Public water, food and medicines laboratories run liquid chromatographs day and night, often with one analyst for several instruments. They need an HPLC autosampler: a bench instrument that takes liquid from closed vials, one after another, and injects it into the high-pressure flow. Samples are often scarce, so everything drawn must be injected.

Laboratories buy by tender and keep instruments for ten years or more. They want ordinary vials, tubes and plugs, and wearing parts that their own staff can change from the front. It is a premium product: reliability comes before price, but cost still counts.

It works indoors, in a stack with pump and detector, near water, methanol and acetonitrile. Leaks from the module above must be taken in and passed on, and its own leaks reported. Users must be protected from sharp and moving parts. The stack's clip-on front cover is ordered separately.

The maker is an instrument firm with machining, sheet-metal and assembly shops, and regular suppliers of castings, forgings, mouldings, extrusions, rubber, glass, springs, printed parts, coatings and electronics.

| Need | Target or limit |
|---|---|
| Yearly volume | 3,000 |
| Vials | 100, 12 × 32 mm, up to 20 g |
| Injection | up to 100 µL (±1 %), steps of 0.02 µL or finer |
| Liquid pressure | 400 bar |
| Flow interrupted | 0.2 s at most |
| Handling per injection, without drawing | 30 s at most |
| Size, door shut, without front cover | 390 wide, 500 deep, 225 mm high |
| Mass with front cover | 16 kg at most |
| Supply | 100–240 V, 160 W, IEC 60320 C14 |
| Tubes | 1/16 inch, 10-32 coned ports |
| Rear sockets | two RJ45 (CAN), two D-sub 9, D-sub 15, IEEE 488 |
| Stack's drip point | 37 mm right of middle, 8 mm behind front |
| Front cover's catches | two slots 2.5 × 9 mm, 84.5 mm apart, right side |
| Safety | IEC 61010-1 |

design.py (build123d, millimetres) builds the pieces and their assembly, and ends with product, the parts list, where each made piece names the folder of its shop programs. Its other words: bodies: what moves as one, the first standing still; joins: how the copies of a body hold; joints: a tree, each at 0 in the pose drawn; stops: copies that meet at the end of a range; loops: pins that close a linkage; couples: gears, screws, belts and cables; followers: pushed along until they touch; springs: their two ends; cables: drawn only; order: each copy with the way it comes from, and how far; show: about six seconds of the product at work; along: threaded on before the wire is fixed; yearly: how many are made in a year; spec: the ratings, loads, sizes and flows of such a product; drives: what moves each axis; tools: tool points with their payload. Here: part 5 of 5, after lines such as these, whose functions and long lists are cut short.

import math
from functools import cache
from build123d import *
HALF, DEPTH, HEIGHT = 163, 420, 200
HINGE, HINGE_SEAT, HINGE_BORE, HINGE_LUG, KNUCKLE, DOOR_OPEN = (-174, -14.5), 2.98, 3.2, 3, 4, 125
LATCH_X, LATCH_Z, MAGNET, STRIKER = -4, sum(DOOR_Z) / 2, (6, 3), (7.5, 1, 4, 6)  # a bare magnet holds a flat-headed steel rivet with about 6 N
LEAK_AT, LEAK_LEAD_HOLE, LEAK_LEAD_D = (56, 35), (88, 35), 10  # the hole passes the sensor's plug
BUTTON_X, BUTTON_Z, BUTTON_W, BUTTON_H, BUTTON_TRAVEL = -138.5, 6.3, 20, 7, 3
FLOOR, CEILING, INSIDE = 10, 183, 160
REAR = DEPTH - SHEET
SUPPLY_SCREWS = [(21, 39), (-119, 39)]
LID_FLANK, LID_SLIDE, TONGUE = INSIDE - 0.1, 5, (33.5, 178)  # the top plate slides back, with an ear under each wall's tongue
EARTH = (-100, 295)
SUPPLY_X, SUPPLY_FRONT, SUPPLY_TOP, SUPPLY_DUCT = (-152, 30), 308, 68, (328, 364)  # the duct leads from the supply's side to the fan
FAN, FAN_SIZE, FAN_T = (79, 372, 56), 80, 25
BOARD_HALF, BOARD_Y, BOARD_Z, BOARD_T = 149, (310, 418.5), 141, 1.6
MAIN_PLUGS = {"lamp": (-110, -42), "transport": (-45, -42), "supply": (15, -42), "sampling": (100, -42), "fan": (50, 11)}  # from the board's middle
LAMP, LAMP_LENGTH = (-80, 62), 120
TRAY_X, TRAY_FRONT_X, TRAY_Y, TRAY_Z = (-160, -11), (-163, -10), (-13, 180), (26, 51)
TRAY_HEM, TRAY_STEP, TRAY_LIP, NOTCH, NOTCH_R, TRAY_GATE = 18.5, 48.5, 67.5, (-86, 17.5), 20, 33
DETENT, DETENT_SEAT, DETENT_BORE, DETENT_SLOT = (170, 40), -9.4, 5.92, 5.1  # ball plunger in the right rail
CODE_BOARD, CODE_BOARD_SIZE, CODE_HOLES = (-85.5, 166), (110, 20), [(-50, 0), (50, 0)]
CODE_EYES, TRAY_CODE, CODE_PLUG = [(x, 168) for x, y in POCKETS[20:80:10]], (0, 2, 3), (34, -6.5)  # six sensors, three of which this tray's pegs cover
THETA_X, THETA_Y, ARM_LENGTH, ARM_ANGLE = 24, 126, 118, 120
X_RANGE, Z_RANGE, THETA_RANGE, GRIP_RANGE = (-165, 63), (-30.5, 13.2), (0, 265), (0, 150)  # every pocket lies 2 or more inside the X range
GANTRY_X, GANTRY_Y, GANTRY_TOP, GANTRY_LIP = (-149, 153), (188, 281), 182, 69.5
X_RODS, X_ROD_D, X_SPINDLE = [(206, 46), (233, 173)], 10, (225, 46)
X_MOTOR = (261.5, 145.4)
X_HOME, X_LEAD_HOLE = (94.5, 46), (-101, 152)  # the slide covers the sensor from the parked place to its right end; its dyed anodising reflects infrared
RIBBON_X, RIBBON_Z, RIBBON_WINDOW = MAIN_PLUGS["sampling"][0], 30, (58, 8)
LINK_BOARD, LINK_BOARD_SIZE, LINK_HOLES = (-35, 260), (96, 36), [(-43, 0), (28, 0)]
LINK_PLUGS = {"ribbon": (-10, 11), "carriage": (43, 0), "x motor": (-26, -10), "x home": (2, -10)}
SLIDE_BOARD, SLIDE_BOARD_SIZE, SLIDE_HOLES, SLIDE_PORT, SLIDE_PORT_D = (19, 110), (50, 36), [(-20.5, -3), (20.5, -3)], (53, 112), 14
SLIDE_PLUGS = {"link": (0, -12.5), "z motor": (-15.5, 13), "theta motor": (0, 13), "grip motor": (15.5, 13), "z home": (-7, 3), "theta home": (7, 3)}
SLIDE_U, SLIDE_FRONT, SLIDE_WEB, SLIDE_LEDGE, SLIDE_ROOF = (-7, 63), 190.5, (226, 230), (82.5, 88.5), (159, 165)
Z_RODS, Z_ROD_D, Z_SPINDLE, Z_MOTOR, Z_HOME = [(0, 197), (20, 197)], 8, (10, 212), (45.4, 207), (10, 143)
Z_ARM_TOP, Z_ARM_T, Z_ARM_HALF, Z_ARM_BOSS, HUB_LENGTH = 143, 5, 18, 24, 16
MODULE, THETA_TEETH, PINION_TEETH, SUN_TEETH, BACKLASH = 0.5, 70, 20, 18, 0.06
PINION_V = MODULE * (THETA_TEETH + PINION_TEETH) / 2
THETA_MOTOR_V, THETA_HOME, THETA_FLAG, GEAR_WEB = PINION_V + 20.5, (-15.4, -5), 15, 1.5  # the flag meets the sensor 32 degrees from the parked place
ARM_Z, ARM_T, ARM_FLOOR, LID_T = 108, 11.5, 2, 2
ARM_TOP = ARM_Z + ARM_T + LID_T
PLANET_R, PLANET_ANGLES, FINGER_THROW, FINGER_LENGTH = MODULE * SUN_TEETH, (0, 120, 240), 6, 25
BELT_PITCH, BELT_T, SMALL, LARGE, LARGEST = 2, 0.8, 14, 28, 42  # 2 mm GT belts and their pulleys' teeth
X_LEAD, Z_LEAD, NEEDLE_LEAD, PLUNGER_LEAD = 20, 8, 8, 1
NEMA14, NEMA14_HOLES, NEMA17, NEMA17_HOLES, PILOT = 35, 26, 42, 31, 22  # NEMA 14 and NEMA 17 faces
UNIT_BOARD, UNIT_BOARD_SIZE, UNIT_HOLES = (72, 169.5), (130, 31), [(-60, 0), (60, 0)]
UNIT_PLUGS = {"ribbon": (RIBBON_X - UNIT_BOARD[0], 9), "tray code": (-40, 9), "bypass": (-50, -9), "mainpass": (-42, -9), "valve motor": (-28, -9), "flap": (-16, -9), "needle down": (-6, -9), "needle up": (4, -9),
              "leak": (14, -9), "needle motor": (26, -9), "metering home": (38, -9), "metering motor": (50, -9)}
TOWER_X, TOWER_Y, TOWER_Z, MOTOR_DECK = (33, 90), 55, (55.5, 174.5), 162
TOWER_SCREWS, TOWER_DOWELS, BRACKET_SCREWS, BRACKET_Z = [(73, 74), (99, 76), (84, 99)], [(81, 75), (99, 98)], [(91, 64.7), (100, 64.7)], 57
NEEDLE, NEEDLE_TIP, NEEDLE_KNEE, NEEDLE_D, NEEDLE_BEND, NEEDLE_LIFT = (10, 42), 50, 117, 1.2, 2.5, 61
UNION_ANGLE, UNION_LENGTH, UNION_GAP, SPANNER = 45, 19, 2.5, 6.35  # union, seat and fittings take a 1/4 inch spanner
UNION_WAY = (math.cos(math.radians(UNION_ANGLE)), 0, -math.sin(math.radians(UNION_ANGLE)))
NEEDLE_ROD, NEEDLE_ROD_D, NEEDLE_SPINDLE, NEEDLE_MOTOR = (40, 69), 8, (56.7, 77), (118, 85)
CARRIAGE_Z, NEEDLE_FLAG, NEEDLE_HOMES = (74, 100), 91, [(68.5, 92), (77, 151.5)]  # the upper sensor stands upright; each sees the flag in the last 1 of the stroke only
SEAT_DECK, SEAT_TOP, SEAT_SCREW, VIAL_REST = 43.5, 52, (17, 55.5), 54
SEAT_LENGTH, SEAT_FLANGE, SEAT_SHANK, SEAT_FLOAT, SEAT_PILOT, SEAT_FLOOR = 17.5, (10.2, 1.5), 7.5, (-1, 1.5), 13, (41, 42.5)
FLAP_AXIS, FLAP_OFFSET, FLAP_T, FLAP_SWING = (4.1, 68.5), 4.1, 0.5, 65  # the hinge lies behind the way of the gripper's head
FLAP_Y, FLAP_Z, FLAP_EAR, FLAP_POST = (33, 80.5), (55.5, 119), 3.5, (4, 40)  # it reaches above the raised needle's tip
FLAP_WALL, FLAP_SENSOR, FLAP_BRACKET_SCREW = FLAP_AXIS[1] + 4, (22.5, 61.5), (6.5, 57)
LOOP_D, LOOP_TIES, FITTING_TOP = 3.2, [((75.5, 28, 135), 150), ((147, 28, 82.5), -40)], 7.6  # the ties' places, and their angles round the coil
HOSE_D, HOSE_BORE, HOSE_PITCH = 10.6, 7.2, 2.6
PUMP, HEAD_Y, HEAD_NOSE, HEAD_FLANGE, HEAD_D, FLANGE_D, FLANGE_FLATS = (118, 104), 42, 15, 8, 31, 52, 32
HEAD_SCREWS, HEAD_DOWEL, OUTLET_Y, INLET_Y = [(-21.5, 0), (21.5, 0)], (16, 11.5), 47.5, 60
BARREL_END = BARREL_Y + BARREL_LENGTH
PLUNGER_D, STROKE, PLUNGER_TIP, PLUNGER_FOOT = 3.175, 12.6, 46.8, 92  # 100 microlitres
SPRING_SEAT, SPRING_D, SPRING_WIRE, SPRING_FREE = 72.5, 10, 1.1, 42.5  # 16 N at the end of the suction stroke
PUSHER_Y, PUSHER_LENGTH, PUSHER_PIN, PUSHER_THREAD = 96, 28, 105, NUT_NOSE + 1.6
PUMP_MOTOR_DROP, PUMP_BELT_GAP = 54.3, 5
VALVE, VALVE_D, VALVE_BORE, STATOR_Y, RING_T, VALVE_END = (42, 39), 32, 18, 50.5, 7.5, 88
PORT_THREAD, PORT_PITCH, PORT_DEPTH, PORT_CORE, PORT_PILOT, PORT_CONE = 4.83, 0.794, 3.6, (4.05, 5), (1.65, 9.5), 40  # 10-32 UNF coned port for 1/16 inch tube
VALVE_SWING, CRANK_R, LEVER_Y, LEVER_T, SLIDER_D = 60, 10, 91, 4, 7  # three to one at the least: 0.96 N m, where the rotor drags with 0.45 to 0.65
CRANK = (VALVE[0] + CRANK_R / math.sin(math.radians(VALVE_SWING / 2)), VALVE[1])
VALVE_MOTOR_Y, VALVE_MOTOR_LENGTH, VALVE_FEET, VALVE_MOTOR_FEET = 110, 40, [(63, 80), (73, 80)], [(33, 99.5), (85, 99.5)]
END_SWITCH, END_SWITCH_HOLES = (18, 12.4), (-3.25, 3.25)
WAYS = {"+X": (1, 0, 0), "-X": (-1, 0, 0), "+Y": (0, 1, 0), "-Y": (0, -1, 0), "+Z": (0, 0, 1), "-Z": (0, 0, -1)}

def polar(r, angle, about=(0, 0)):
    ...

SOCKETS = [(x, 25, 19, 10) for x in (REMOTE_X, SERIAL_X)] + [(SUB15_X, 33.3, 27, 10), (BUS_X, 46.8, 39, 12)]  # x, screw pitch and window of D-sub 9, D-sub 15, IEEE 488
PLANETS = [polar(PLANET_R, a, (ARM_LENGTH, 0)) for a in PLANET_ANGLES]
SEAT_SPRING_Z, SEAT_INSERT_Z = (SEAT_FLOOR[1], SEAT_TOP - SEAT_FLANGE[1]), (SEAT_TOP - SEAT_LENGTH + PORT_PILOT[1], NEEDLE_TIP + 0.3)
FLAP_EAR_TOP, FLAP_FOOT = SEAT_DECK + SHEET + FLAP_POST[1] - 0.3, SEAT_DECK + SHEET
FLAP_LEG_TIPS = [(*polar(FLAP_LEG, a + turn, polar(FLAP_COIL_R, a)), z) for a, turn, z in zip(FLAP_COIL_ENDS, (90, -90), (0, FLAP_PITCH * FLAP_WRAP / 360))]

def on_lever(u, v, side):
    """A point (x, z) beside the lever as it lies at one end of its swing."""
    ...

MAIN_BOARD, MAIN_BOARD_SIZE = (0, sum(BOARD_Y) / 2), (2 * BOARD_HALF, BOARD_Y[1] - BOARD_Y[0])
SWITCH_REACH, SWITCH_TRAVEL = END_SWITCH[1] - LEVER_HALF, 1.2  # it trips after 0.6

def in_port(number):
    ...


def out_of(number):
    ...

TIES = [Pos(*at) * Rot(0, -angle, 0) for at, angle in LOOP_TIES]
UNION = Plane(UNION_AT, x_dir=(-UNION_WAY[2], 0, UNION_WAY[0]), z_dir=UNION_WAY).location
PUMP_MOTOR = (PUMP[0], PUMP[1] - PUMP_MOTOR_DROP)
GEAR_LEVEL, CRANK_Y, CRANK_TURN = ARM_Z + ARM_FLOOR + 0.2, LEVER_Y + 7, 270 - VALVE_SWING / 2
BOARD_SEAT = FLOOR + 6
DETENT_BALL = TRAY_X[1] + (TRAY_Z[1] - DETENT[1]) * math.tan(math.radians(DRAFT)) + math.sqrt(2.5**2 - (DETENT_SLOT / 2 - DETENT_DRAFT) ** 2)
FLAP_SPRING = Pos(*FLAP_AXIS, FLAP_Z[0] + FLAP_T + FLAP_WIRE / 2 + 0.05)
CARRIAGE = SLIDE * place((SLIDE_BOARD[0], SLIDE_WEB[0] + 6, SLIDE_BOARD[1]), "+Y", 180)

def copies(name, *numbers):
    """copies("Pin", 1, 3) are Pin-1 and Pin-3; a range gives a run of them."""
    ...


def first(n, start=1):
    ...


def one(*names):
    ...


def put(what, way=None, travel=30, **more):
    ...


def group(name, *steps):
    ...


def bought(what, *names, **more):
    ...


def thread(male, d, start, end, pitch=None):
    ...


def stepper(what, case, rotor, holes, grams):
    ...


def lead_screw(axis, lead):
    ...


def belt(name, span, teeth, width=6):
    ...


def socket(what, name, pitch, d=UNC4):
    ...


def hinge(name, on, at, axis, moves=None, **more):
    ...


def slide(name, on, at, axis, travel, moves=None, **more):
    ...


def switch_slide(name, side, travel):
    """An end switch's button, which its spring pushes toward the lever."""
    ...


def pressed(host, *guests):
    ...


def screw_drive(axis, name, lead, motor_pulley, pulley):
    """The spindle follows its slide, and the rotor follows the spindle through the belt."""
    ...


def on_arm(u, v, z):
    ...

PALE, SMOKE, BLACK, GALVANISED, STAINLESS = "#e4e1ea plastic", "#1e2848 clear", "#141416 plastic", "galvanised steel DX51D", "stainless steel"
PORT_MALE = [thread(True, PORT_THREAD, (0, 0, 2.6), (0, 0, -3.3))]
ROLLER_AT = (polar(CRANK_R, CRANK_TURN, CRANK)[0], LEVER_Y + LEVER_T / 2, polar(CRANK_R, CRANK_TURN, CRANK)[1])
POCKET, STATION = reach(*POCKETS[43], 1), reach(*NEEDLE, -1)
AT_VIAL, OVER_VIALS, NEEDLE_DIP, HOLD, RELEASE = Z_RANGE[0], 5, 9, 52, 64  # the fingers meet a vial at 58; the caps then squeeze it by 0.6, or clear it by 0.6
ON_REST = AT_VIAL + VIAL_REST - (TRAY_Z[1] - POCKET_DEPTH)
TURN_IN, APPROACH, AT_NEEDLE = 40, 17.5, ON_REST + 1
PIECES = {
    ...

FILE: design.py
    **stepper("stepper motor NEMA 14, 0.8 A 0.06 N m, optical encoder, shaft 32", "Grip motor", "Grip rotor", NEMA14_HOLES, 128),
    **stepper("stepper motor NEMA 17, 4 V 1.2 A 0.32 N m", "Sampling motor", "Sampling rotor", NEMA17_HOLES, 285),
    **stepper("stepper motor NEMA 17, 3.5 V 1.5 A 0.45 N m", "Valve motor", "Valve rotor", NEMA17_HOLES, 300),
    **lead_screw("X", X_LEAD), **lead_screw("Z", Z_LEAD), **lead_screw("Needle", NEEDLE_LEAD), **lead_screw("Metering", PLUNGER_LEAD),
    **bought("belt pulley GT2, 14 teeth, 5 mm D bore", "Motor pulley", finish="aluminium", material="aluminium"),
    **belt("X belt", math.dist(X_MOTOR, X_SPINDLE), LARGE), **belt("Z belt", math.dist(Z_MOTOR, Z_SPINDLE), LARGE), **belt("Theta belt", THETA_MOTOR_V - PINION_V, LARGE),
    **belt("Grip belt", ARM_LENGTH, SMALL, 3.5), **belt("Needle belt", math.dist(NEEDLE_MOTOR, NEEDLE_SPINDLE), LARGE), **belt("Metering belt", PUMP_MOTOR_DROP, LARGEST),
    **bought("reflective optical sensor module 5 V", "Home sensor", finish=BLACK, material="PC", grams=1), **bought("fork light barrier 5 V, gap 5", "Metering sensor", finish=BLACK, material="PC", grams=1),
    **bought("subminiature long-stroke microswitch 30 V 0.1 A", "End switch", "End switch button", finish=BLACK, material="PA6"),
    **bought("thermistor leak sensor with reference, 5 V", "Leak sensor", finish="#b06a28 plastic", material="PP", grams=1),
    **bought("LED strip 24 V 1 W", "Bay lamp", finish="white plastic", material="PC", grams=4),
    **bought("enclosed power supply 100-240 V to 24 V 160 W with fused C14 inlet and push switch", "Power supply", finish="zinc steel", material="steel", grams=1600,
             threads=[thread(False, 4, (x, REAR, z), (x, REAR - 10, z)) for x, z in SUPPLY_SCREWS]),
    **bought("enclosed power supply 100-240 V to 24 V 160 W with fused C14 inlet and push switch", "Switch plunger", finish=BLACK, material="PA6", grams=1),
    **bought("fan 80 x 25, 24 V 2 W, with speed sensor", "Fan", finish=BLACK, material="PBT-GF30", grams=85),
    **bought("fork light barrier with phototransistor for boards, gap 8", "Foam sensor", finish=BLACK, material="PC", grams=1),
    **socket("D-sub 9 plug, right angle", "Serial socket", SOCKETS[1][1]),  # male, with a terminal's pinout, to TIA-574
    **socket("D-sub 9 socket, right angle", "Remote socket", SOCKETS[0][1]), **socket("D-sub 15 socket, right angle", "Cooler socket", SOCKETS[2][1]), **socket("IEEE 488 socket, right angle", "Bus socket", SOCKETS[3][1], 3),
    **bought("RJ45 socket, shielded", "CAN socket", finish="steel", material="steel", grams=4), **bought("DIP switch, 8 ways, piano type", "Configuration switch", finish="#b02020 plastic", material="PA6", grams=2),
    **bought("sapphire plunger 1/8 inch in a steel foot", "Plunger", finish=STAINLESS, material="stainless steel", grams=6),
    **bought("spring-loaded PTFE plunger seal 1/8 inch", "Plunger seal", finish=BLACK, material="PTFE", flexible=True), **bought("ceramic guide ring 3.2 x 9 x 3", "Guide ring", finish="white plastic", material="ceramic", grams=1),
    **bought("ceramic stator face with PEEK back, 6 ports", "Stator face", finish="white plastic", material="ceramic", grams=3), **bought("spring-loaded PTFE shaft seal 15.5 x 18 x 3", "Isolation seal", finish="white plastic", material="PTFE", flexible=True),
    **bought("lapped polyimide rotor seal, 3 grooves, for a six-port valve", "Rotor seal", finish="#4a3420 plastic", material="polyimide", grams=1),
    **bought("PEEK needle seat insert 1/16 inch, bore 0.2", "Seat insert", finish="#b8a888 plastic", material="PEEK", grams=0.02),
    **bought("stack of 8 disc springs DIN 2093 A 16, 16 x 8.2 x 0.9", "Disc springs", finish="blackened steel", material="spring steel"),
    **bought("10-32 nut with ferrule for 1/16 inch tube", "Fitting", finish=STAINLESS, material="stainless steel", threads=PORT_MALE),
    **bought("10-32 finger-tight PEEK fitting", "Inlet fitting", finish=BLACK, material="PEEK", grams=1, threads=PORT_MALE),
    **bought("10-32 finger-tight plug", "Port plug", finish="#d0d0cc plastic", material="PTFE", threads=PORT_MALE),
    **bought("nylon cable tie 3 wide", "Cable tie", finish="white plastic", material="PA6"),
    **bought("corrugated PP hose 10.6 x 7.2", "Leak hose", finish="#e8e6f4 plastic", material="PP", grams=6, flexible=True, tube=HOSE_D),
}

BODIES = {
    "frame": [],
    "door": one("Door", "Door striker"), "tray": one("Tray"), "tray detent": one("Tray detent ball"), "button": one("Power button", "Push rod", "Rod washer", "Switch plunger"),
    "x slide": one("X slide", "X nut", "Axis motor", "Z belt", "Home sensor-2", "Sensor screw-2", "Carriage board", "Standoff-3", "Standoff-4", "Board screw-5", "Board screw-6") + copies("X bush", first(3)) + copies("Z rod", 1, 2) + copies("Spindle bearing", 3, 4) + copies("Z motor screw", first(4)),
    "x spindle": one("X spindle", "Spindle pulley", "Pulley circlip") + copies("Spindle bearing race", 1, 2), "x rotor": one("X rotor", "Motor pulley"),
    "z arm": one("Z arm", "Z nut", "Axis motor-2", "Grip motor", "Bearing spacer", "Pinion pin", "Theta belt", "Home sensor-3", "Sensor screw-3") + copies("Z bush", first(4)) + copies("Theta bearing", 1, 2) + copies("Arm motor screw", first(8)),
    "z spindle": one("Z spindle", "Spindle pulley-2", "Pulley circlip-2") + copies("Spindle bearing race", 3, 4), "z rotor": one("Axis rotor", "Motor pulley-2"),
    "arm": one("Gripper arm", "Arm lid", "Theta gear", "Theta shaft", "Circlip", "Grip belt") + copies("Theta bearing race", 1, 2) + copies("Hub screw", first(3)) + copies("Arm screw", first(3)),
    "theta pinion": one("Theta pinion"), "theta rotor": one("Axis rotor-2", "Motor pulley-3"),
    "sun": one("Sun gear"), "grip rotor": one("Grip rotor", "Motor pulley-4"),
    **{f"finger {k}": [f"Finger-{k}", f"Planet gear-{k}", f"Push-on washer-{k}", f"Finger cap-{k}"] for k in (1, 2, 3)},
    "needle": one("Needle arm", "Needle bush", "Needle bush-2", "Needle nut", "Needle", "Needle union", "Needle clamp", "Fitting-6") + copies("Clamp screw", 1, 2),
    "seat": one("Needle seat", "Seat insert", "Seat clip", "Fitting-7"), "flap": one("Safety flap"),
    "needle spindle": one("Needle spindle", "Spindle pulley-3", "Pulley sleeve") + copies("Spindle bearing race", 5, 6), "needle rotor": one("Sampling rotor", "Motor pulley-5"),
    "plunger": one("Pusher", "Pusher pin", "Pusher ball", "Metering nut", "Plunger"),  # only its spring keeps the plunger on the ball
    "plunger spindle": one("Metering spindle", "Metering pulley", "Pulley circlip-3", "Metering bearing race", "Locating bearing race"), "plunger rotor": one("Sampling rotor-2", "Motor pulley-6"),
    "valve": one("Valve shaft", "Rotor seal", "Disc springs", "Thrust bearing race", "Valve lever", "Cross pin") + copies("Drive pin", first(3)),
    "mainpass switch": one("End switch button"), "bypass switch": one("End switch button-2"),
    "valve crank": one("Valve crank", "Valve rotor", "Crank screw", "Valve slider", "Valve roller race"), "valve roller": one("Valve roller"),
}

FLOOR_CLINCH, REAR_CLINCH, UNIT_CLINCH = (copies("Clinch nut", first(n, start)) for n, start in ((9, 1), (3, 10), (6, 13)))
GANTRY_CLINCH = copies("Transport nut", 1, 2) + one("Transport sensor nut")

JOINS = [
    *pressed("Chassis", "Earth stud", *FLOOR_CLINCH, *REAR_CLINCH), *pressed("Transport frame", *GANTRY_CLINCH), *pressed("Sampling frame", *UNIT_CLINCH, *copies("Guard standoff", 1, 2)),
    *pressed("Needle tower", *copies("Clinch nut", first(4, 19)), *copies("Sensor nut", 1, 2), *copies("Tower dowel", 1, 2), "Tower plug"), *pressed("Needle bracket", *copies("Clinch nut", 23, 24, 25)), *pressed("Flap bracket", "Sensor nut-3", "Clinch nut-26"),
    *[[foot, "Chassis-1", "glue"] for foot in copies("Foot", 1, 2) + copies("Front foot", 1, 2)], ["Name strip-1", "Top cover-1", "glue"], ["Bay lamp-1", "Top plate-1", "glue"], ["Door magnet-1", "Station guard-1", "glue"], ["Door striker-1", "Door-1", "glue"],
    *pressed("Top cover", "Light pipe"), *[[rivet, "Left panel-1", "snap"] for rivet in copies("Push rivet", first(4))], *pressed("Side window", *copies("Hinge pin", 1, 2)), *pressed("Tray base", "Tray detent"),
    *pressed("Lower foam", "Fan"), *pressed("Leak pan", "Leak sensor"), *pressed("Leak hose", "Leak funnel"),
    ["Push rod-1", "Power button-1", "glue"], *pressed("Switch plunger", "Push rod"), ["Rod washer-1", "Push rod-1", "clamp"],
    *[[part, "Main board-1", "solder"] for part in one("Foam sensor", "Remote socket", "Serial socket", "Cooler socket", "Bus socket", "CAN socket", "CAN socket-2", "Configuration switch")],
    *pressed("Transport frame", *copies("Transport standoff", 1, 2), "Spindle bearing"), *pressed("End plate", "Transport nut-3", "Spindle bearing-2"), *pressed("Sampling frame", "Standoff", "Standoff-2"),
    *pressed("X spindle", "Spindle pulley", *copies("Spindle bearing race", 1, 2)), *pressed("Z spindle", "Spindle pulley-2", *copies("Spindle bearing race", 3, 4)),
    *pressed("Needle spindle", "Spindle pulley-3", *copies("Spindle bearing race", 5, 6)), *pressed("Metering spindle", "Metering pulley", "Metering bearing race", "Locating bearing race"),
    *[[f"Pulley circlip-{k}", f"{axis} spindle-1", "snap"] for k, axis in enumerate(("X", "Z", "Metering"), 1)],
    *[[f"Motor pulley-{k}", rotor, "glue"] for k, rotor in enumerate(one("X rotor", "Axis rotor", "Axis rotor-2", "Grip rotor", "Sampling rotor", "Sampling rotor-2"), 1)],
    *pressed("X slide", "Standoff-3", "Standoff-4", *copies("X bush", first(3)), *copies("Z rod", 1, 2), *copies("Spindle bearing", 3, 4)),
    *pressed("Z arm", "Pinion pin", *copies("Z bush", first(4)), *copies("Theta bearing", 1, 2)), *pressed("Theta shaft", *copies("Theta bearing race", 1, 2)), ["Circlip-1", "Theta shaft-1", "snap"],
    *[join for k in (1, 2, 3) for join in pressed(f"Finger-{k}", f"Finger cap-{k}", f"Planet gear-{k}")], *[[f"Push-on washer-{k}", f"Finger-{k}", "clamp"] for k in (1, 2, 3)],
    *pressed("Needle bracket", "Spindle bearing-5"), *pressed("Needle tower", "Spindle bearing-6"), *pressed("Needle arm", *copies("Needle bush", 1, 2)), ["Needle-1", "Needle union-1", "weld"],
    *pressed("Needle seat", "Seat insert"), ["Seat clip-1", "Needle seat-1", "snap"], *pressed("Metering adapter", "Head dowel"), *pressed("Pusher", "Pusher pin", "Pusher ball"), *pressed("Metering barrel", "Metering bearing", "Locating bearing"),
    *pressed("Stator ring", "Stator dowel"), *pressed("Valve body", "Isolation seal"), *pressed("Valve shaft", "Cross pin", *copies("Drive pin", first(3))), *pressed("Valve lever", "Cross pin"), *pressed("Valve crank", "Valve slider"), *pressed("Valve slider", "Valve roller race"),
]

JOINTS = [
    # X and theta share the bay: the controller moves them together, and neither has its whole range with the other held still
    slide("x", "frame", (THETA_X, *X_RODS[0]), "+X", X_RANGE, "x slide", after={"theta": 150}),
    hinge("x spindle", "frame", (GANTRY_X[0], *X_SPINDLE), "+X"), hinge("x rotor", "frame", (GANTRY_X[0], *X_MOTOR), "+X"),
    slide("z", "x slide", (THETA_X + Z_RODS[0][0], Z_RODS[0][1], Z_ARM_TOP), "+Z", Z_RANGE, "z arm"),
    hinge("z spindle", "x slide", (THETA_X + Z_SPINDLE[0], Z_SPINDLE[1], SLIDE_ROOF[1]), "+Z"), hinge("z rotor", "x slide", (THETA_X + Z_MOTOR[0], Z_MOTOR[1], SLIDE_ROOF[0]), "+Z"),
    hinge("theta", "z arm", (THETA_X, THETA_Y, Z_ARM_TOP - 10), "+Z", "arm", range=list(THETA_RANGE)),
    hinge("theta pinion", "z arm", (THETA_X, THETA_Y + PINION_V, Z_ARM_TOP - 15), "+Z"), hinge("theta rotor", "z arm", (THETA_X, THETA_Y + THETA_MOTOR_V, Z_ARM_TOP), "+Z"),
    hinge("grip", "arm", on_arm(*PLANETS[0], GEAR_LEVEL), "+Z", "finger 1", range=list(GRIP_RANGE)),
    *[hinge(f"finger {k}", "arm", on_arm(*PLANETS[k - 1], GEAR_LEVEL), "+Z") for k in (2, 3)],
    hinge("sun", "arm", on_arm(ARM_LENGTH, 0, GEAR_LEVEL), "+Z"), hinge("grip rotor", "arm", (THETA_X, THETA_Y, ARM_TOP), "+Z"),  # its motor stands on the Z arm, and adds theta's turn
    slide("needle", "frame", (*NEEDLE_ROD, CARRIAGE_Z[1]), "+Z", (0, NEEDLE_LIFT)),
    slide("seat", "frame", (*NEEDLE, SEAT_FLOOR[1]), "+Z", SEAT_FLOAT),
    hinge("flap", "frame", (*FLAP_AXIS, (FLAP_Z[0] + FLAP_EAR_TOP) / 2), "+Z", range=[0, FLAP_SWING], after={"needle": NEEDLE_LIFT}),
    hinge("needle spindle", "frame", (*NEEDLE_SPINDLE, BRACKET_Z), "+Z"), hinge("needle rotor", "frame", (*NEEDLE_MOTOR, MOTOR_DECK), "+Z"),
    slide("plunger", "frame", (PUMP[0], PUSHER_PIN, PUMP[1]), "+Y", (0, STROKE), holds_by=one("Metering spindle", "Metering nut")),  # a lead of 1 mm locks itself
    hinge("plunger spindle", "frame", (PUMP[0], BARREL_END - 5, PUMP[1]), "+Y"), hinge("plunger rotor", "frame", (PUMP_MOTOR[0], BARREL_END, PUMP_MOTOR[1]), "+Y"),
    hinge("valve crank", "frame", (CRANK[0], VALVE_MOTOR_Y, CRANK[1]), "-Y", range=[0, 180 + VALVE_SWING]),
    hinge("valve roller", "valve crank", ROLLER_AT, "-Y"),
    hinge("valve", "frame", (VALVE[0], VALVE_END - 6, VALVE[1]), "-Y", range=[0, VALVE_SWING]),
    switch_slide("mainpass switch", -1, (0, SWITCH_TRAVEL)), switch_slide("bypass switch", 1, (-SWITCH_TRAVEL, 0)),
    hinge("door", "frame", (*HINGE, LATCH_Z), "+Z", range=[0, DOOR_OPEN], holds_by="hand"),
    slide("tray", "frame", (NOTCH[0], 90, TRAY_Z[0]), "-Y", (0, 190), comes_out=True, lifts_off=True, holds_by=one("Tray detent ball", "Tray")),
    slide("tray detent", "frame", (DETENT_BALL, *DETENT), "+X", (-0.4, 1.2)),
    slide("button", "frame", (BUTTON_X, 0, BUTTON_Z), "+Y", (0, BUTTON_TRAVEL), holds_by=one("Switch plunger", "Power supply")),
]

ORDER = [
    put("Chassis"), put(FLOOR_CLINCH + one("Earth stud"), "-Z", 15), put(REAR_CLINCH, "-Y", 10), put(copies("Foot", 1, 2) + copies("Front foot", 1, 2), "-Z"),
    group("left side", put("Left panel"), put("Side window", "-X"), put(copies("Push rivet", 1, 2), "+Z", 10), put(copies("Push rivet", 3, 4), "-Z", 10),
          group("door", put("Door"), put("Door striker", (*polar(1, 90 - DOOR_OPEN), 0), 10)), put("@door", "-Y"), put("Hinge pin", "-Z", 10), put("Hinge pin-2", "+Z", 10)),
    put("@left side", "-X"), put(copies("Panel screw", first(4)), "+X", 15), put("Right panel", "+X"), put(copies("Panel screw", first(4, 5)), "-X", 15),
    put(one("Power supply", "Switch plunger"), path=[[0, -6, 0], [0, 0, 200]]), put(copies("Supply screw", 1, 2), "+Y", 15), *[put(name, "+Z", 15) for name in ("Earth lug", "Earth washer", "Earth nut")],
    put("Push rod", "-Z"), put("Rod washer", "+Z", 10), put("Power button", "-Y"), put("Leak pan", "-Y", 90), put(copies("Pan screw", first(3)), "+Z", 10), put("Leak sensor", "+Z", 10),
    put("Safety lever", "+Y"), put("Safety lever screw", "+Y", 10), put("Lower foam", path=[[0, -4, 0], [0, 0, 190]]), put("Fan", "+Z", 180),
    group("main board", put("Main board"), put(one("Foam sensor", "Remote socket", "Serial socket", "Cooler socket", "Bus socket", "CAN socket", "CAN socket-2", "Configuration switch"), "+Z")),
    put("@main board", path=[[0, -9, 0], [0, 0, 60]]), put(copies("Jack screw", first(6)) + copies("Bus jack screw", 1, 2), "+Y", 10), put("Slot cover", "+Y"), put(copies("Thumb screw", 1, 2), "+Y", 10),

    group("gripper", put("Gripper arm"), put(copies("Finger", first(3)), "-Z", 20), put(copies("Finger cap", first(3)), "-Z", 10), put(copies("Planet gear", first(3)), "+Z", 15),
          put(copies("Push-on washer", first(3)), "+Z", 15)),
    group("z arm", put("Z arm"), put(copies("Z bush", 1, 2), "+Z", 15), put(copies("Z bush", 3, 4), "-Z", 15), put("Home sensor-3", "-Z"), put("Sensor screw-3", "-Z", 10),
          *[put(copies("Theta bearing", k) + copies("Theta bearing race", k), "+Z") for k in (1, 2)], put("Theta shaft", "-Z"), put("Circlip", "+Z", 15), put("Bearing spacer", "+Z", 15),
          put(one("Grip motor", "Grip rotor"), "+Z", 40), put(one("Axis motor-2", "Axis rotor-2"), "+Z"), put(copies("Arm motor screw", first(8)), "-Z", 10),
          put("Motor pulley-3", "-Z", 15), put("Theta belt", in_place="threaded"), put("Theta pinion", "-Z", 15), put("Pinion pin", "-Z"),
          put("Theta gear", "-Z"), put("Arm lid", "-Z"), put(copies("Hub screw", first(3)), "-Z", 10), put("Motor pulley-4", "-Z", 15),
          put("Grip belt", in_place="threaded"), put("Sun gear", "-Z", 15), put("@gripper", "-Z"), put(copies("Arm screw", first(3)), "-Z", 10),
          put(one("Z nut", "Z spindle"), "+Z", 60)),
    group("x slide", put("X slide"), put("X bush", "-X", 15), put(copies("X bush", 2, 3), "+X", 15), put("Home sensor-2", "-Y"), put("Sensor screw-2", "-Y", 10),
          put(copies("Standoff", 3, 4), "-Y", 10), put("Carriage board", "+Y"), put(copies("Board screw", 5, 6), "+Y", 10),
          put(one("Spindle bearing-3", "Spindle bearing race-3"), "-Z", 10), put(one("Axis motor", "Axis rotor"), "-Z"), put(copies("Z motor screw", first(4)), "+Z", 15),
          put("@z arm", path=[[0, 0, -16.4], [0, -70, 0]]), put(copies("Z rod", 1, 2), "+Z", 90), put(one("Spindle bearing-4", "Spindle bearing race-4"), "+Z", 15),
          put(one("Spindle pulley-2", "Motor pulley-2"), "+Z", 15), put("Pulley circlip-2", "+Z", 10), put("Z belt", in_place="threaded"), put(one("X nut", "X spindle"), "+X", 250), put(copies("X rod", 1, 2), "+X", 250)),
    group("transport", put("Transport frame"), put("Frame rivet", "-X", 10), put(GANTRY_CLINCH, "-Y", 10), put("Motor lead grommet", "-Y", 10), put(copies("Transport standoff", 1, 2), "-Z", 10), put("Transport board", "+Z"), put(copies("Board screw", 1, 2), "+Z", 10), put("Home sensor", "+Y"), put("Sensor screw", "+Y", 10),
          put(one("Spindle bearing", "Spindle bearing race"), "+X", 10), put(one("X motor", "X rotor"), "+X"), put(copies("X motor screw", first(4)), "-X", 10), put("@x slide", "+X", 330), put(copies("Rod screw", 1, 2), "-X", 15),
          group("end plate", put("End plate"), put("Transport nut-3", "+Y", 10), put(one("Spindle bearing-2", "Spindle bearing race-2"), "-X", 10)), put("@end plate", "+X"), put(copies("End plate screw", 1, 2), "+Y", 10), put("End plate screw-3", "-Y", 10), put(copies("Rod screw", 3, 4), "+X", 15),
          put(one("Spindle pulley", "Motor pulley"), "-X", 15), put("Pulley circlip", "-X", 10), put("X belt", in_place="threaded")),

    group("valve", put("Valve body"), put("Adjusting nut", "+Y", 15),
          group("valve shaft", put("Valve shaft"), put(copies("Drive pin", first(3)), "-Y", 10), put("Disc springs", "+Y", 40), put(one("Thrust bearing", "Thrust bearing race"), "+Y")), put("@valve shaft", "-Y", 45),
          put("Isolation seal", "-Y", 10), put("Rotor seal", "-Y", 10), put("Stator ring", "-Y", 15), put("Stator dowel", "-Y", 15), put("Stator face", "-Y", 10), put("Stator head", "-Y", 15), put(copies("Stator bolt", first(3)), "-Y"),
          put("Valve bracket", "+Y"), put(copies("Valve screw", first(3)), "+Y", 10), put("Valve lever", "+Y", 10), put("Cross pin", (math.cos(math.radians(60)), 0, math.sin(math.radians(60))), 15),
          *[put(copies("End switch", k) + copies("End switch button", k), "+Y", 10) for k in (1, 2)], put(copies("Switch screw", first(4)), "+Y", 10)),
    group("valve drive", put("Valve motor bracket"), put(one("Valve motor", "Valve rotor"), "+Y"), put(copies("Motor screw", first(4, 9)), "-Y", 10), put("Valve crank", "-Y", 15),
          put("Crank screw", (math.cos(math.radians(60)), 0, math.sin(math.radians(60))), 15), put("Valve slider", "-Y", 10), put(one("Valve roller", "Valve roller race"), "-Y", 10)),
    group("metering drive", put("Metering barrel"), put("Metering adapter", "-Y"), put(copies("Adapter screw", first(4)), "-Y", 15), put("Head dowel", "-Y", 15), put("Guide ring", "-Y", 15),
          group("head", put("Metering head"), put("Plunger seal", "+Y", 10)), put("@head", "-Y"), put(copies("Head screw", 1, 2), "-Y"),
          put("Plunger spring", "+Y", 85), put("Plunger", "+Y", 110), group("pusher", put("Pusher"), put("Pusher ball", "-Y", 10), put(one("Metering nut", "Metering spindle"), "+Y")), put("@pusher", "+Y", 60), put("Pusher pin", "+Z", 15),
          *[put(one(name, f"{name} race"), "+Y") for name in ("Metering bearing", "Locating bearing")], put("Metering plate", "+Y"), put(copies("Barrel screw", first(4, 3)), "+Y", 10),
          put(one("Sampling motor-2", "Sampling rotor-2"), "-Y"), put(copies("Motor screw", first(4, 5)), "+Y", 10), put(one("Metering pulley", "Motor pulley-6"), "+Y", 15), put("Pulley circlip-3", "+Y", 10), put("Metering belt", in_place="threaded"),
          put("Metering sensor", "+Z"), put("Sensor screw-7", "+Z", 10)),
    group("needle drive", put("Needle tower"), put(copies("Clinch nut", 19, 20, 21), "-X", 10), put("Clinch nut-22", "+Y", 10), put("Tower plug", "-Y", 10), put(copies("Sensor nut", 1, 2), "+X", 10),
          put(copies("Home sensor", 4, 5), "-X"), put(copies("Sensor screw", 4, 5), "-X", 10), put(one("Spindle bearing-6", "Spindle bearing race-6"), "-Z", 10),
          put(one("Sampling motor", "Sampling rotor"), "-Z"), put(copies("Motor screw", first(4)), "+Z", 10), put("Motor pulley-5", "+Z", 15), put("Needle belt", in_place="threaded"),
          group("needle arm", put("Needle arm"), put("Needle bush", "+Z", 15), put("Needle bush-2", "-Z", 15), put(one("Needle nut", "Needle spindle"), "+Z", 60), put("Spindle pulley-3", "+Z", 15), put("Pulley sleeve", "+Z", 10), put("Needle rod", "+Z", 60)),
          put("@needle arm", path=[[0, 0, -7], [-5, 0, 0], [0, 0, -130]]),
          group("needle bracket", put("Needle bracket"), put(copies("Clinch nut", 23, 24), "-X", 10), put("Clinch nut-25", "+Z", 10), put(one("Spindle bearing-5", "Spindle bearing race-5"), "+Z", 10)), put("@needle bracket", "-Z"), put(copies("Tower screw", 4, 5), "+X", 10),
          put("Needle rod screw", "-Z", 10), put("Needle rod screw-2", "+Z", 10),
          group("needle", put("Needle union"), put("Needle", tuple(-c for c in UNION_WAY), 15), put("Fitting-6", UNION_WAY, 10)), put("@needle", "-Y"), put("Needle clamp", "-Y", 10), put(copies("Clamp screw", 1, 2), "-Y", 10)),
    group("sampling unit", put("Sampling frame"), put(UNIT_CLINCH + copies("Guard standoff", 1, 2), "-Z", 10), put("Sensor lead grommet", "-Y", 10), put(copies("Standoff", 1, 2), "-Z", 10), put("@valve", "+Y", 130), put(copies("Bracket screw", 1, 2), "+Z", 10), put("@valve drive", "+Y", 100), put(copies("Bracket screw", 3, 4), "+Z", 10),
          group("flap bracket", put("Flap bracket"), put("Sensor nut-3", "-Y", 10), put("Clinch nut-26", "-Z", 10), put("Home sensor-6", "+Y", 10), put("Sensor screw-6", "+Y", 10)), put("@flap bracket", "+Z", 10), put("Flap bracket screw", "+Z", 10),
          group("seat", put("Needle seat"), put("Seat insert", "-Z", 20), put("Seat spring", "-Z", 20), put("Seat adapter", "-Z", 25), put("Seat clip", "+Y", 15), put("Fitting-7", "-Z", 10)), put("@seat", "+Z", 25), put("Seat screw", "+Z", 10),
          group("flap", put("Safety flap"), put("Flap spring", "+X", 15), put("Flap post", "+Z", 50), put("Flap spacer", "-Z", 20)), put("@flap", "+Z", 30),
          put("@needle drive", path=[[0, 0, 2.3], [-2.6, 0, 0], [0, 0, 60]]), put(copies("Tower dowel", 1, 2), "+X", 10), put(copies("Tower screw", 1, 2, 3), "+X", 10), put("Tower screw-6", "-Z", 10), put("@metering drive", path=[[2.5, 0, 0], [0, 150, 0]]), put(copies("Barrel screw", 1, 2), "-Z", 10), put("Sampling board", "+Z", 8), put(copies("Board screw", 3, 4), "+Z", 10),
          *[put(name, out_of(n), 10) for name, n in (("Inlet fitting", 1), ("Fitting", 2), ("Port plug", 3), ("Fitting-2", 4), ("Fitting-3", 5))],
          put("Fitting-4", "+Z", 8), put("Fitting-5", "-Z", 10)),
    put("@sampling unit", "+Z", 200), put(copies("Sampling frame screw", first(3)), "+Z", 10),
    group("tray base", put("Tray base"), put(one("Tray detent", "Tray detent ball"), "-X", 15), put("Tray code board", "+Z"), put(copies("Code board screw", 1, 2), "+Z", 10)), put("@tray base", path=[[0, 0, 5.5], [0, -210, 0]]), put(copies("Tray base screw", 1, 2), "+Z", 20),
    put("@transport", path=[[1, 0, 0], [0, 0, 200]]), put(copies("Transport screw", first(4)), "+Z", 10), put("Upper foam", "+Z", 60),
    group("top", put("Top cover"), put("Name strip", "-Y", 10), put("Light pipe", path=[[0, 5, 0], [0, 0, -30]]), put("Top plate", "-Z", 60), put(copies("Cover screw", first(4)), "-Z", 15), put("Bay lamp", "-Z", 10)),
    put("@top", path=[[0, -LID_SLIDE, 0], [0, 0, 70]]), put(copies("Top plate screw", 1, 2), "+Y", 10),
    group("guard", put("Station guard"), put("Door magnet", "-Y", 10), put("Leak funnel", "-Y", 40), put("Funnel screw", "+Y", 10)), put("@guard", "-Y", 60), put(copies("Guard screw", 1, 2), "-Y", 60),
    put(copies("Guard foot screw", 1, 2), "+Z", 10), put("Safety cover", path=[[0, 0, 3], [0, -70, 0]]), put("Safety cover screw", "-Y", 10),
    put("Leak hose", in_place="threaded"), put(copies("Cable tie", 1, 2), in_place="tied"), put("Tray", "-Y", 210, aside={"Tray detent ball-1": [0.8, 0, 0]}),
]

def routed(d, *corners, on="frame"):
    """Points and directions along straight runs, with bends of a little over three diameters at the corners."""
    points = [Vector(c) for c in corners]
    ways = [(b - a).normalized() for a, b in zip(points, points[1:])]
    through = [(points[0], ways[0])]
    for corner, before, after in zip(points[1:], ways, ways[1:]):
        run = max(3.2 * d, 3) * math.tan(math.radians(before.get_angle(after)) / 2)
        through += [(corner - before * run, before), (corner + after * run, after)]
    return [[on, list(at), list(way)] for at, way in through + [(points[-1], ways[-1])]]


def curved(start, *points, end=None, on="frame"):
    """Points and directions along a free curve; start and end are its directions there."""
    points = [Vector(p) for p in points]
    steps = [(b - a).normalized() for a, b in zip(points, points[1:])]
    ways = [Vector(start), *[a + b for a, b in zip(steps, steps[1:])], Vector(end or steps[-1])]
    return [[on, list(at), list(way.normalized())] for at, way in zip(points, ways)]


def cable(d, finish, *runs):
    return {"d": d, "finish": finish, "through": [point for run in runs for point in run]}


def lead(d, finish, *corners, on="frame"):
    return cable(d, finish, routed(d, *corners, on=on))

def twin(*corners):
    """Two thin cores side by side, which end upright in a plug."""
    return [lead(0.9, finish, *[(x + k, y + k, z + k * (at < len(corners))) for at, (x, y, z) in enumerate(corners, 1)]) for k, finish in ((0.6, RED), (-0.6, MOTOR_LEAD))]


def into(board, plug, height, rise):
    """The last corner of a lead, above its socket, and its end in it."""
    return [tuple((board * Pos(*plug, BOARD_T + height + up)).position) for up in (rise, 0)]


def to_main(name, height=6, rise=8):
    return into(Pos(*MAIN_BOARD, BOARD_Z), MAIN_PLUGS[name], height, rise)


def to_link(name, height=6, rise=8):
    return into(Pos(*LINK_BOARD, BOARD_SEAT), LINK_PLUGS[name], height, rise)


def to_unit(name, height=6, rise=8):
    return into(Pos(*UNIT_BOARD, BOARD_SEAT), UNIT_PLUGS[name], height, rise)


def to_carriage(name, rise=9):
    return into(CARRIAGE, SLIDE_PLUGS[name], 3.6, rise)


def through_slide(name, du, dz, rise=9):
    """From in front of the X slide's web, through its port, to the carriage board."""
    x, z = THETA_X + SLIDE_PORT[0] + du, SLIDE_PORT[1] + dz
    return [(x, SLIDE_WEB[0] - 6, z), (x, to_carriage(name, rise)[0][1], z), *to_carriage(name, rise)]


def from_z_arm(d, name, du, dz, *corners):
    """A lead that leaves the Z arm downward and hangs in a loop to the X slide."""
    return cable(d, MOTOR_LEAD if d > 2 else SENSOR_LEAD, routed(d, *corners, on="z arm"), routed(d, *through_slide(name, du, dz, 9 if d > 2 else 7), on="x slide"))


def in_tie(k, side):
    """Where the loop's inner (-1) or outer (1) turn enters and leaves a tie."""
    return [tuple((TIES[k] * Pos(side * LOOP_D / 2, 0, z)).position) for z in (-3, 3)]


def in_passage(number):
    return list((in_port(number) * Pos(0, 0, -PORT_PILOT[1] - 1)).position)


def nut_top(number):
    return tuple((in_port(number) * Pos(0, 0, FITTING_TOP)).position)


MOTOR_LEAD, RED, SENSOR_LEAD, RIBBON, CHANNEL = "black rubber", "#c02020 plastic", "#707478 plastic", "#b4b6bc plastic", 294  # the channel lies between the transport and the foam
LOOP_START, HEAD_TOP = tuple((UNION * Pos(0, 0, UNION_LENGTH + FITTING_TOP)).position), (PUMP[0], OUTLET_Y, PUMP[1] + HEAD_D / 2 + FITTING_TOP)
SLEEVE = [tuple(a + 10 * w for a, w in zip(LOOP_START, UNION_WAY)), (PUMP[0] + 6, OUTLET_Y, 136.5)]
LOOP = [(76, 30, 67), (98, 23, 64), (124, 20, 75), (141, 20, 97), (144, 20, 116), (133, 20, 141), (111, 21, 150), (88, 22, 142), (75, 22, 120), (78, 22, 97), (94, 23, 76), (118, 25, 70),
        *in_tie(1, -1), (156, 27, 109), (146, 27, 141), (118, 27, 158), (91, 27, 150), *in_tie(0, -1), (70, 27, 112), (79, 28, 88), (99, 28, 71), (124, 29, 68),
        *in_tie(1, 1), (159, 30, 108), (148, 31, 139), (119, 31, 156), (89, 31, 152), *in_tie(0, 1), (66, 29, 111), (76, 31, 86), (100, 32, 68), (129, 34, 66),
        (153, 35, 84), (161, 35, 110), (154, 39, 133), (140, 44, 139)]

# Rails: the supply gives 24 V, 6.6 A to the main board, behind a 5 A fuse; the board makes 5 V, 2 A (TPS5430) and 3.3 V, 0.5 A (AMS1117).
# X, Z, theta and grip motors, 0.8 A: a TMC2226 each; transport ribbon to the transport board, and for all but X the flat cable on to the carriage board.
#   Their encoders (5 V, in the motors' leads) and the X, Z and theta home sensors (5 V) go the same way to the controller's timers and inputs.
#   Homing: at low current, with the encoders feeling for contact, Z rises and X and theta take turns toward their sensors, both of which lie by the parked place. The fingers shut against their pegs.
# Needle and metering motors, 1.2 A, and valve motor, 1.5 A: a TMC2226 each; sampling ribbon, two conductors a lead, to the sampling board.
#   Two needle sensors, the flap's sensor, the metering light barrier, two end switches and the leak sensor (5 V) go the same way to inputs, the six tray sensors by I2C.
# Fan (24 V, 85 mA) and bay lamp (24 V, 40 mA): an AO3400A each, on their own leads. The fan's speed signal comes in through a diode, which blocks while the fan is off.
# The stack's CAN chain takes no end plugs, so each module carries a share of the termination.
# The flat cable has both ends' contacts on the same side, and one slanted fold behind the X slide, so pin 1 of one socket meets pin 24 of the other.
# There are no brakes and no stop button: the power button cuts the 24 V, and a leak or a lifted foam disables the drivers.
CABLES = [
    *[lead(2.2, finish, (x, SUPPLY_FRONT, 55), (x, CHANNEL, 55), (x, CHANNEL, top[2]), (x, *top[1:]), (x, *end[1:]))
      for top, end in [to_main("supply", 9, 9)] for x, finish in ((top[0] + 2, RED), (top[0] - 2, MOTOR_LEAD))],
    *[lead(1, RIBBON, end, top, (top[0], CHANNEL, top[2]), (top[0], CHANNEL, RIBBON_Z), *way) for (top, end), way in (
        (to_main("transport", 9, 4), to_link("ribbon", 9, 3.4)),
        (to_main("sampling", 9, 4), [*[(RIBBON_X, y, z) for y, z in ((277, RIBBON_Z), (277, 13), (193, 13), (193, RIBBON_Z))], *to_unit("ribbon", 9, 3.4)]))],
    lead(2.2, "#b8c830 plastic", (EARTH[0] + 14, EARTH[1], FLOOR + 1.9), (EARTH[0] + 28, EARTH[1], FLOOR + 1.9), (EARTH[0] + 28, SUPPLY_FRONT, FLOOR + 5)),
    *[lead(1.2, finish, (FAN[0] - 13 + 2 * k, y, FAN[2] + FAN_SIZE / 2), (FAN[0] - 13 + 2 * k, y, z + 2 * k), (x - 2 * k, y, z + 2 * k), (x - 2 * k, y, end[2]))
      for (x, y, z), end in [to_main("fan")] for k, finish in ((1, RED), (0, MOTOR_LEAD), (-1, "#d8c020 plastic"))],
    *[lead(1.2, finish, (LAMP[0] - LAMP_LENGTH / 2, LAMP[1] + k, 182.2), (-153.5 + k, LAMP[1] + k, 182.2), (-153.5 + k, CHANNEL, 182.2), (-153.5 + k, CHANNEL, z + k), (x, CHANNEL - k, z + k), (x + k, y, z + k), (x + k, y, end[2]))
      for (x, y, z), end in [to_main("lamp")] for k, finish in ((1, RED), (-1, MOTOR_LEAD))],

    lead(2.4, MOTOR_LEAD, (GANTRY_X[0] + 24, 268, X_LEAD_HOLE[1]), (X_LEAD_HOLE[0], 268, X_LEAD_HOLE[1]), (X_LEAD_HOLE[0], CHANNEL, X_LEAD_HOLE[1]), (-73, CHANNEL, 60), (-73, CHANNEL, RIBBON_Z), (-73, 270, RIBBON_Z), *to_link("x motor", rise=9)),
    lead(1.4, SENSOR_LEAD, (X_HOME[0] - 13, 192, X_HOME[1]), (62, 192, X_HOME[1]), (62, 193, 13), (-33, 236, 13), (-33, 236, 31.6), *to_link("x home")),
    cable(0.3, "#e8e4d8 plastic", routed(0.3, (LINK_BOARD[0] + 46, LINK_BOARD[1], 18.6), (96, LINK_BOARD[1], 18.6)),
          routed(0.3, (96, LINK_BOARD[1], 56), (THETA_X + SLIDE_BOARD[0], LINK_BOARD[1], 56), (THETA_X + SLIDE_BOARD[0], 236, 56), (THETA_X + SLIDE_BOARD[0], 234.6, SLIDE_BOARD[1] - 15.5), on="x slide")),
    lead(2.4, MOTOR_LEAD, (THETA_X + SLIDE_PORT[0] + 1.5, Z_MOTOR[1], SLIDE_ROOF[0] - 24), (THETA_X + SLIDE_PORT[0] + 1.5, Z_MOTOR[1], SLIDE_PORT[1] + 3.5), *through_slide("z motor", 1.5, 3.5, 12)[1:], on="x slide"),
    lead(1.4, SENSOR_LEAD, (THETA_X + Z_HOME[0] + 3, 224, Z_HOME[1] + 8), (THETA_X + 24, 224, Z_HOME[1] + 8), (THETA_X + 24, 220, 125), *through_slide("z home", -3.5, 2, 5.5), on="x slide"),
    from_z_arm(2.4, "theta motor", 3, -1, (THETA_X + NEMA14 / 2, THETA_Y + THETA_MOTOR_V, 165), (THETA_X + 27, THETA_Y + THETA_MOTOR_V, 165), (THETA_X + 27, 180, 150), (THETA_X + 27, 180, 132)),
    from_z_arm(2.4, "grip motor", 0, -3.5, (THETA_X + NEMA14 / 2, THETA_Y, 165), (THETA_X + 27, THETA_Y, 165), (THETA_X + 22, 150, 152), (THETA_X + 23, 182, 150), (THETA_X + 23, 182, 132)),
    from_z_arm(1.4, "theta home", -4, -0.5, (THETA_X + THETA_HOME[0] - 2.2, THETA_Y + 8, 134.3), (THETA_X - 19, 140, 134.3), (THETA_X - 19, 147.5, 147), (THETA_X + 19, 147.5, 147), (THETA_X + 20, 181, 145), (THETA_X + 20, 181, 132)),

    lead(3, MOTOR_LEAD, (NEEDLE_MOTOR[0] + NEMA17 / 2, 98, 135), (151, 98, 135), (151, 124, 135), (151, 124, 62), (151, 169, 38), (114, 169, 38), *to_unit("needle motor", rise=14)),
    lead(3, MOTOR_LEAD, (PUMP[0] + NEMA17 / 2, 120, 35), (150, 120, 35), (150, to_unit("metering motor")[0][1], 35), *to_unit("metering motor", rise=11.4)),
    lead(3, MOTOR_LEAD, (to_unit("valve motor")[0][0], VALVE_MOTOR_Y + VALVE_MOTOR_LENGTH, 35), *to_unit("valve motor", rise=11.4)),
    lead(1.4, SENSOR_LEAD, (PUMP[0] + 5, PUSHER_PIN + 4, 118), (PUMP[0] + 5, 134, 118), (143, 134, 118), (143, 134, 50), (143, 152, 30), (143, 165, 30), (120, 165, 30), *to_unit("metering home", rise=6.4)),
    *[lead(1.4, SENSOR_LEAD, (86.5, y + dy, z + dz), (86.5, bend, z + dz), (x, bend, 72), (x, 154, 62), (x, 154, 40), *to_unit(name, rise=6)[1:])
      for name, (y, z), (dy, dz), bend, x in (("needle down", NEEDLE_HOMES[0], (13, 0), 96, 66), ("needle up", NEEDLE_HOMES[1], (3, 6), 101, 80))],
    lead(1.4, SENSOR_LEAD, *[(FLAP_SENSOR[0] - 8.5, y, z) for y, z in ((FLAP_WALL + 3.5, FLAP_SENSOR[1] - 3), (FLAP_WALL + 3.5, 49), (96, 42), (154, 42))], (to_unit("flap")[0][0], 154, 42), *to_unit("flap", rise=10)),
    *[core for name, side, x in (("bypass", 1, 21), ("mainpass", -1, 25)) for a, b in [(on_lever(END_SWITCH[0] - 5.6, END_SWITCH[1], side), on_lever(0, END_SWITCH[1], side))]
      for core in twin((a[0], 94, a[1]), (b[0], 94, b[1]), (x, 94, b[1]), (x, 150, 31.6), *to_unit(name))],
    lead(1.2, "#d8d6dc plastic", (LEAK_AT[0] + 5, LEAK_AT[1] + 2, 14.5), (66, 43, 17), (LEAK_LEAD_HOLE[0], 48, 20), *[(LEAK_LEAD_HOLE[0], y, LEAK_LEAD_HOLE[1]) for y in (57, 74)], (93.5, 84, 31.6), (93.5, 146, 31.6), *to_unit("leak")),
    lead(1.4, SENSOR_LEAD, *[(CODE_BOARD[0] + CODE_PLUG[0], y, z) for y, z in ((157, 29), (146, 29), (146, 18))], (-8, 146, 18), (-8, 178.5, 18), (2, 178.5, 18), (2, 178.5, 31.6), *to_unit("tray code", 3.6, 10.4)),

    # Capillaries: the loop in its sleeve from needle to head, head to port 2, seat to port 5, and port 4 to waste
    lead(0.8, STAINLESS, LOOP_START, SLEEVE[0], on="needle"),
    cable(LOOP_D, "#c4ccec plastic", [["needle", list(SLEEVE[0]), list(UNION_WAY)]], curved((1, -0.4, -0.4), *LOOP, SLEEVE[1], end=(-1, 0, -0.3))),
    cable(0.8, STAINLESS, curved((-1, 0, -0.3), SLEEVE[1], HEAD_TOP, end=WAYS["-Z"])),
    cable(1, "#2c48b0 plastic", curved(out_of(2), nut_top(2), (36, 27, 56), (46, 29, 60), (62, 36, 51), (80, 44, 44), (105, 55, 53), (PUMP[0], INLET_Y, PUMP[1] - FLANGE_FLATS / 2 - FITTING_TOP), end=WAYS["+Z"])),
    cable(1, "#1c5c48 plastic", [["seat", [*NEEDLE, SEAT_TOP - SEAT_LENGTH - FITTING_TOP], list(WAYS["-Z"])]], curved((1, -0.5, -0.6), (15, 40, 21.5), (25, 35, 19.5), (41, 26, 18), (50, 25, 23), nut_top(5), end=tuple(-c for c in out_of(5)))),
    cable(1.6, "#d4d8ec plastic", curved(out_of(4), nut_top(4), (35, 26, 25), (41, 19, 27), (49, 12, 38), (61, 5, 51), (74, 1, 56), (91, 2, 50), (100, 8, 37))),
]


product = {
    "name": "HPLC autosampler",
    "yearly": 3000,
    "pieces": PIECES,
    "bodies": BODIES,
    "joins": JOINS,
    "joints": JOINTS,
    "stops": [{"joint": "door", "at": 0, "between": one("Door", "Side window")}, {"joint": "door", "at": DOOR_OPEN, "between": one("Door striker", "Door magnet")},
              {"joint": "tray", "at": 0, "between": one("Tray", "Tray base")}, {"joint": "button", "at": BUTTON_TRAVEL, "between": one("Switch plunger", "Power supply")},
              {"joint": "grip", "at": 0, "between": one("Finger", "Gripper arm")}, {"joint": "flap", "at": 0, "between": one("Safety flap", "Flap bracket")},
              {"joint": "seat", "at": SEAT_FLOAT[1], "between": one("Seat clip", "Seat adapter")}, {"joint": "seat", "at": SEAT_FLOAT[0], "between": one("Needle seat", "Seat adapter")}],
    "loops": [{"type": "slot", "between": ["valve", "valve roller"], "at": list(ROLLER_AT), "axis": [0, 1, 0],
               "along": [polar(1, -VALVE_SWING / 2)[0], 0, polar(1, -VALVE_SWING / 2)[1]]}],
    "couples": [
        *screw_drive("x", "X", X_LEAD, "Motor pulley", "Spindle pulley"), *screw_drive("z", "Z", Z_LEAD, "Motor pulley-2", "Spindle pulley-2"),
        *screw_drive("needle", "Needle", NEEDLE_LEAD, "Motor pulley-5", "Spindle pulley-3"), *screw_drive("plunger", "Metering", PLUNGER_LEAD, "Motor pulley-6", "Metering pulley"),
        {"follows": "theta pinion", "drive": "theta", "ratio": -THETA_TEETH / PINION_TEETH, "between": one("Theta pinion", "Theta gear")},
        {"follows": "theta rotor", "drive": "theta pinion", "between": one("Motor pulley-3", "Theta pinion"), "belt": "Theta belt-1"},
        {"follows": "sun", "drive": "grip", "ratio": -1, "between": one("Sun gear", "Planet gear")},
        *[{"follows": f"finger {k}", "drive": "sun", "ratio": -1, "between": one(f"Planet gear-{k}", "Sun gear")} for k in (2, 3)],
        {"follows": "grip rotor", "drive": "sun", "between": one("Motor pulley-4", "Sun gear"), "belt": "Grip belt-1"},
    ],
    "followers": [*[{"joint": f"{name} switch", "between": one(f"End switch button-{k}", "Valve lever"), "toward": 1} for k, name in enumerate(("mainpass", "bypass"), 1)],
                  {"joint": "tray detent", "between": one("Tray detent ball", "Tray"), "toward": -1},
                  {"joint": "seat", "between": one("Seat insert", "Needle"), "toward": 1}, {"joint": "flap", "between": one("Safety flap", "Gripper arm"), "toward": -1}],
    "springs": [{"copy": "Plunger spring-1", "from": ["frame", [PUMP[0], SPRING_SEAT, PUMP[1]]], "to": ["plunger", [PUMP[0], PLUNGER_FOOT, PUMP[1]]]},
                {"copy": "Seat spring-1", "from": ["frame", [*NEEDLE, SEAT_SPRING_Z[0]]], "to": ["seat", [*NEEDLE, SEAT_SPRING_Z[1]]]},
                {"copy": "Flap spring-1", "from": ["frame", list((FLAP_SPRING * Pos(FLAP_LEG_TIPS[1])).position)], "to": ["flap", list((FLAP_SPRING * Pos(FLAP_LEG_TIPS[0])).position)]}],
    "drives": [
        {"joint": "x", "by": one("X motor", "X rotor"), "rated": 17, "peak": 26, "speed": 120},
        {"joint": "z", "by": one("Axis motor", "Axis rotor"), "rated": 34, "peak": 50, "speed": 50},
        {"joint": "theta", "by": one("Axis motor-2", "Axis rotor-2"), "rated": 0.25, "peak": 0.37, "speed": 240},
        {"joint": "grip", "by": one("Grip motor", "Grip rotor"), "rated": 0.036, "peak": 0.054, "speed": 600, "with": "theta"},
        {"joint": "needle", "by": one("Sampling motor", "Sampling rotor"), "rated": 150, "peak": 240, "speed": 60},
        {"joint": "plunger", "by": one("Sampling motor-2", "Sampling rotor-2"), "rated": 600, "peak": 900, "speed": 4},
        {"joint": "valve crank", "by": one("Valve motor", "Valve rotor"), "rated": 0.32, "peak": 0.45, "speed": 1700},
    ],
    "tools": [{"on": "Gripper arm-1", "at": list(on_arm(ARM_LENGTH, 0, ARM_Z - FINGER_LENGTH + 3)), "payload_kg": 0.02}],
    "cables": CABLES,
    "order": ORDER,
    "show": [
        {"move": {**POCKET, "z": Z_RANGE[1], "grip": RELEASE, "valve crank": 180 + VALVE_SWING}, "seconds": 1},
        {"move": {"z": AT_VIAL, "needle": NEEDLE_LIFT}, "seconds": 1.1},
        {"move": {"grip": HOLD}, "seconds": 0.2},
        {"move": {"z": OVER_VIALS}, "seconds": 0.8},
        {"move": {"x": STATION["x"] - TURN_IN, "theta": STATION["theta"]}, "seconds": 1.3},
        {"move": {"x": STATION["x"] - APPROACH}, "seconds": 0.2},
        {"move": {"z": AT_NEEDLE}, "seconds": 0.4},
        {"move": {"x": STATION["x"]}, "seconds": 0.2},
        {"move": {"z": ON_REST}, "seconds": 0.1},
        {"move": {"needle": NEEDLE_DIP}, "seconds": 0.9},
        {"move": {"plunger": STROKE / 2}, "seconds": 1.6},
        {"move": {"needle": NEEDLE_LIFT}, "seconds": 0.9},
        {"move": {"z": AT_NEEDLE}, "seconds": 0.1},
        {"move": {"x": STATION["x"] - APPROACH}, "seconds": 0.2},
        {"move": {"z": OVER_VIALS}, "seconds": 0.4},
        {"move": {"x": STATION["x"] - TURN_IN}, "seconds": 0.2},
        {"move": {"needle": 0, **POCKET}, "seconds": 1.3},
        {"move": {"z": AT_VIAL, "valve crank": 0}, "seconds": 0.8},
        {"move": {"grip": RELEASE}, "seconds": 0.2},
    ],
    "spec": {"grams": 14200, "volts": 230, "watts": 160, "size": [None, None, HEIGHT], "loads": [{"in": name, "bar": 400} for name in one("Metering head", "Stator head", "Needle union", "Needle seat")],
             "flows": [{"of": "water", "bar": 400, "in": in_passage(1), "out": in_passage(out), "open": {"valve crank": at}, "shut": {"valve crank": 180 + VALVE_SWING - at}, "bore": 0.25}
                       for out, at in ((2, 0), (6, 180 + VALVE_SWING))]},
}
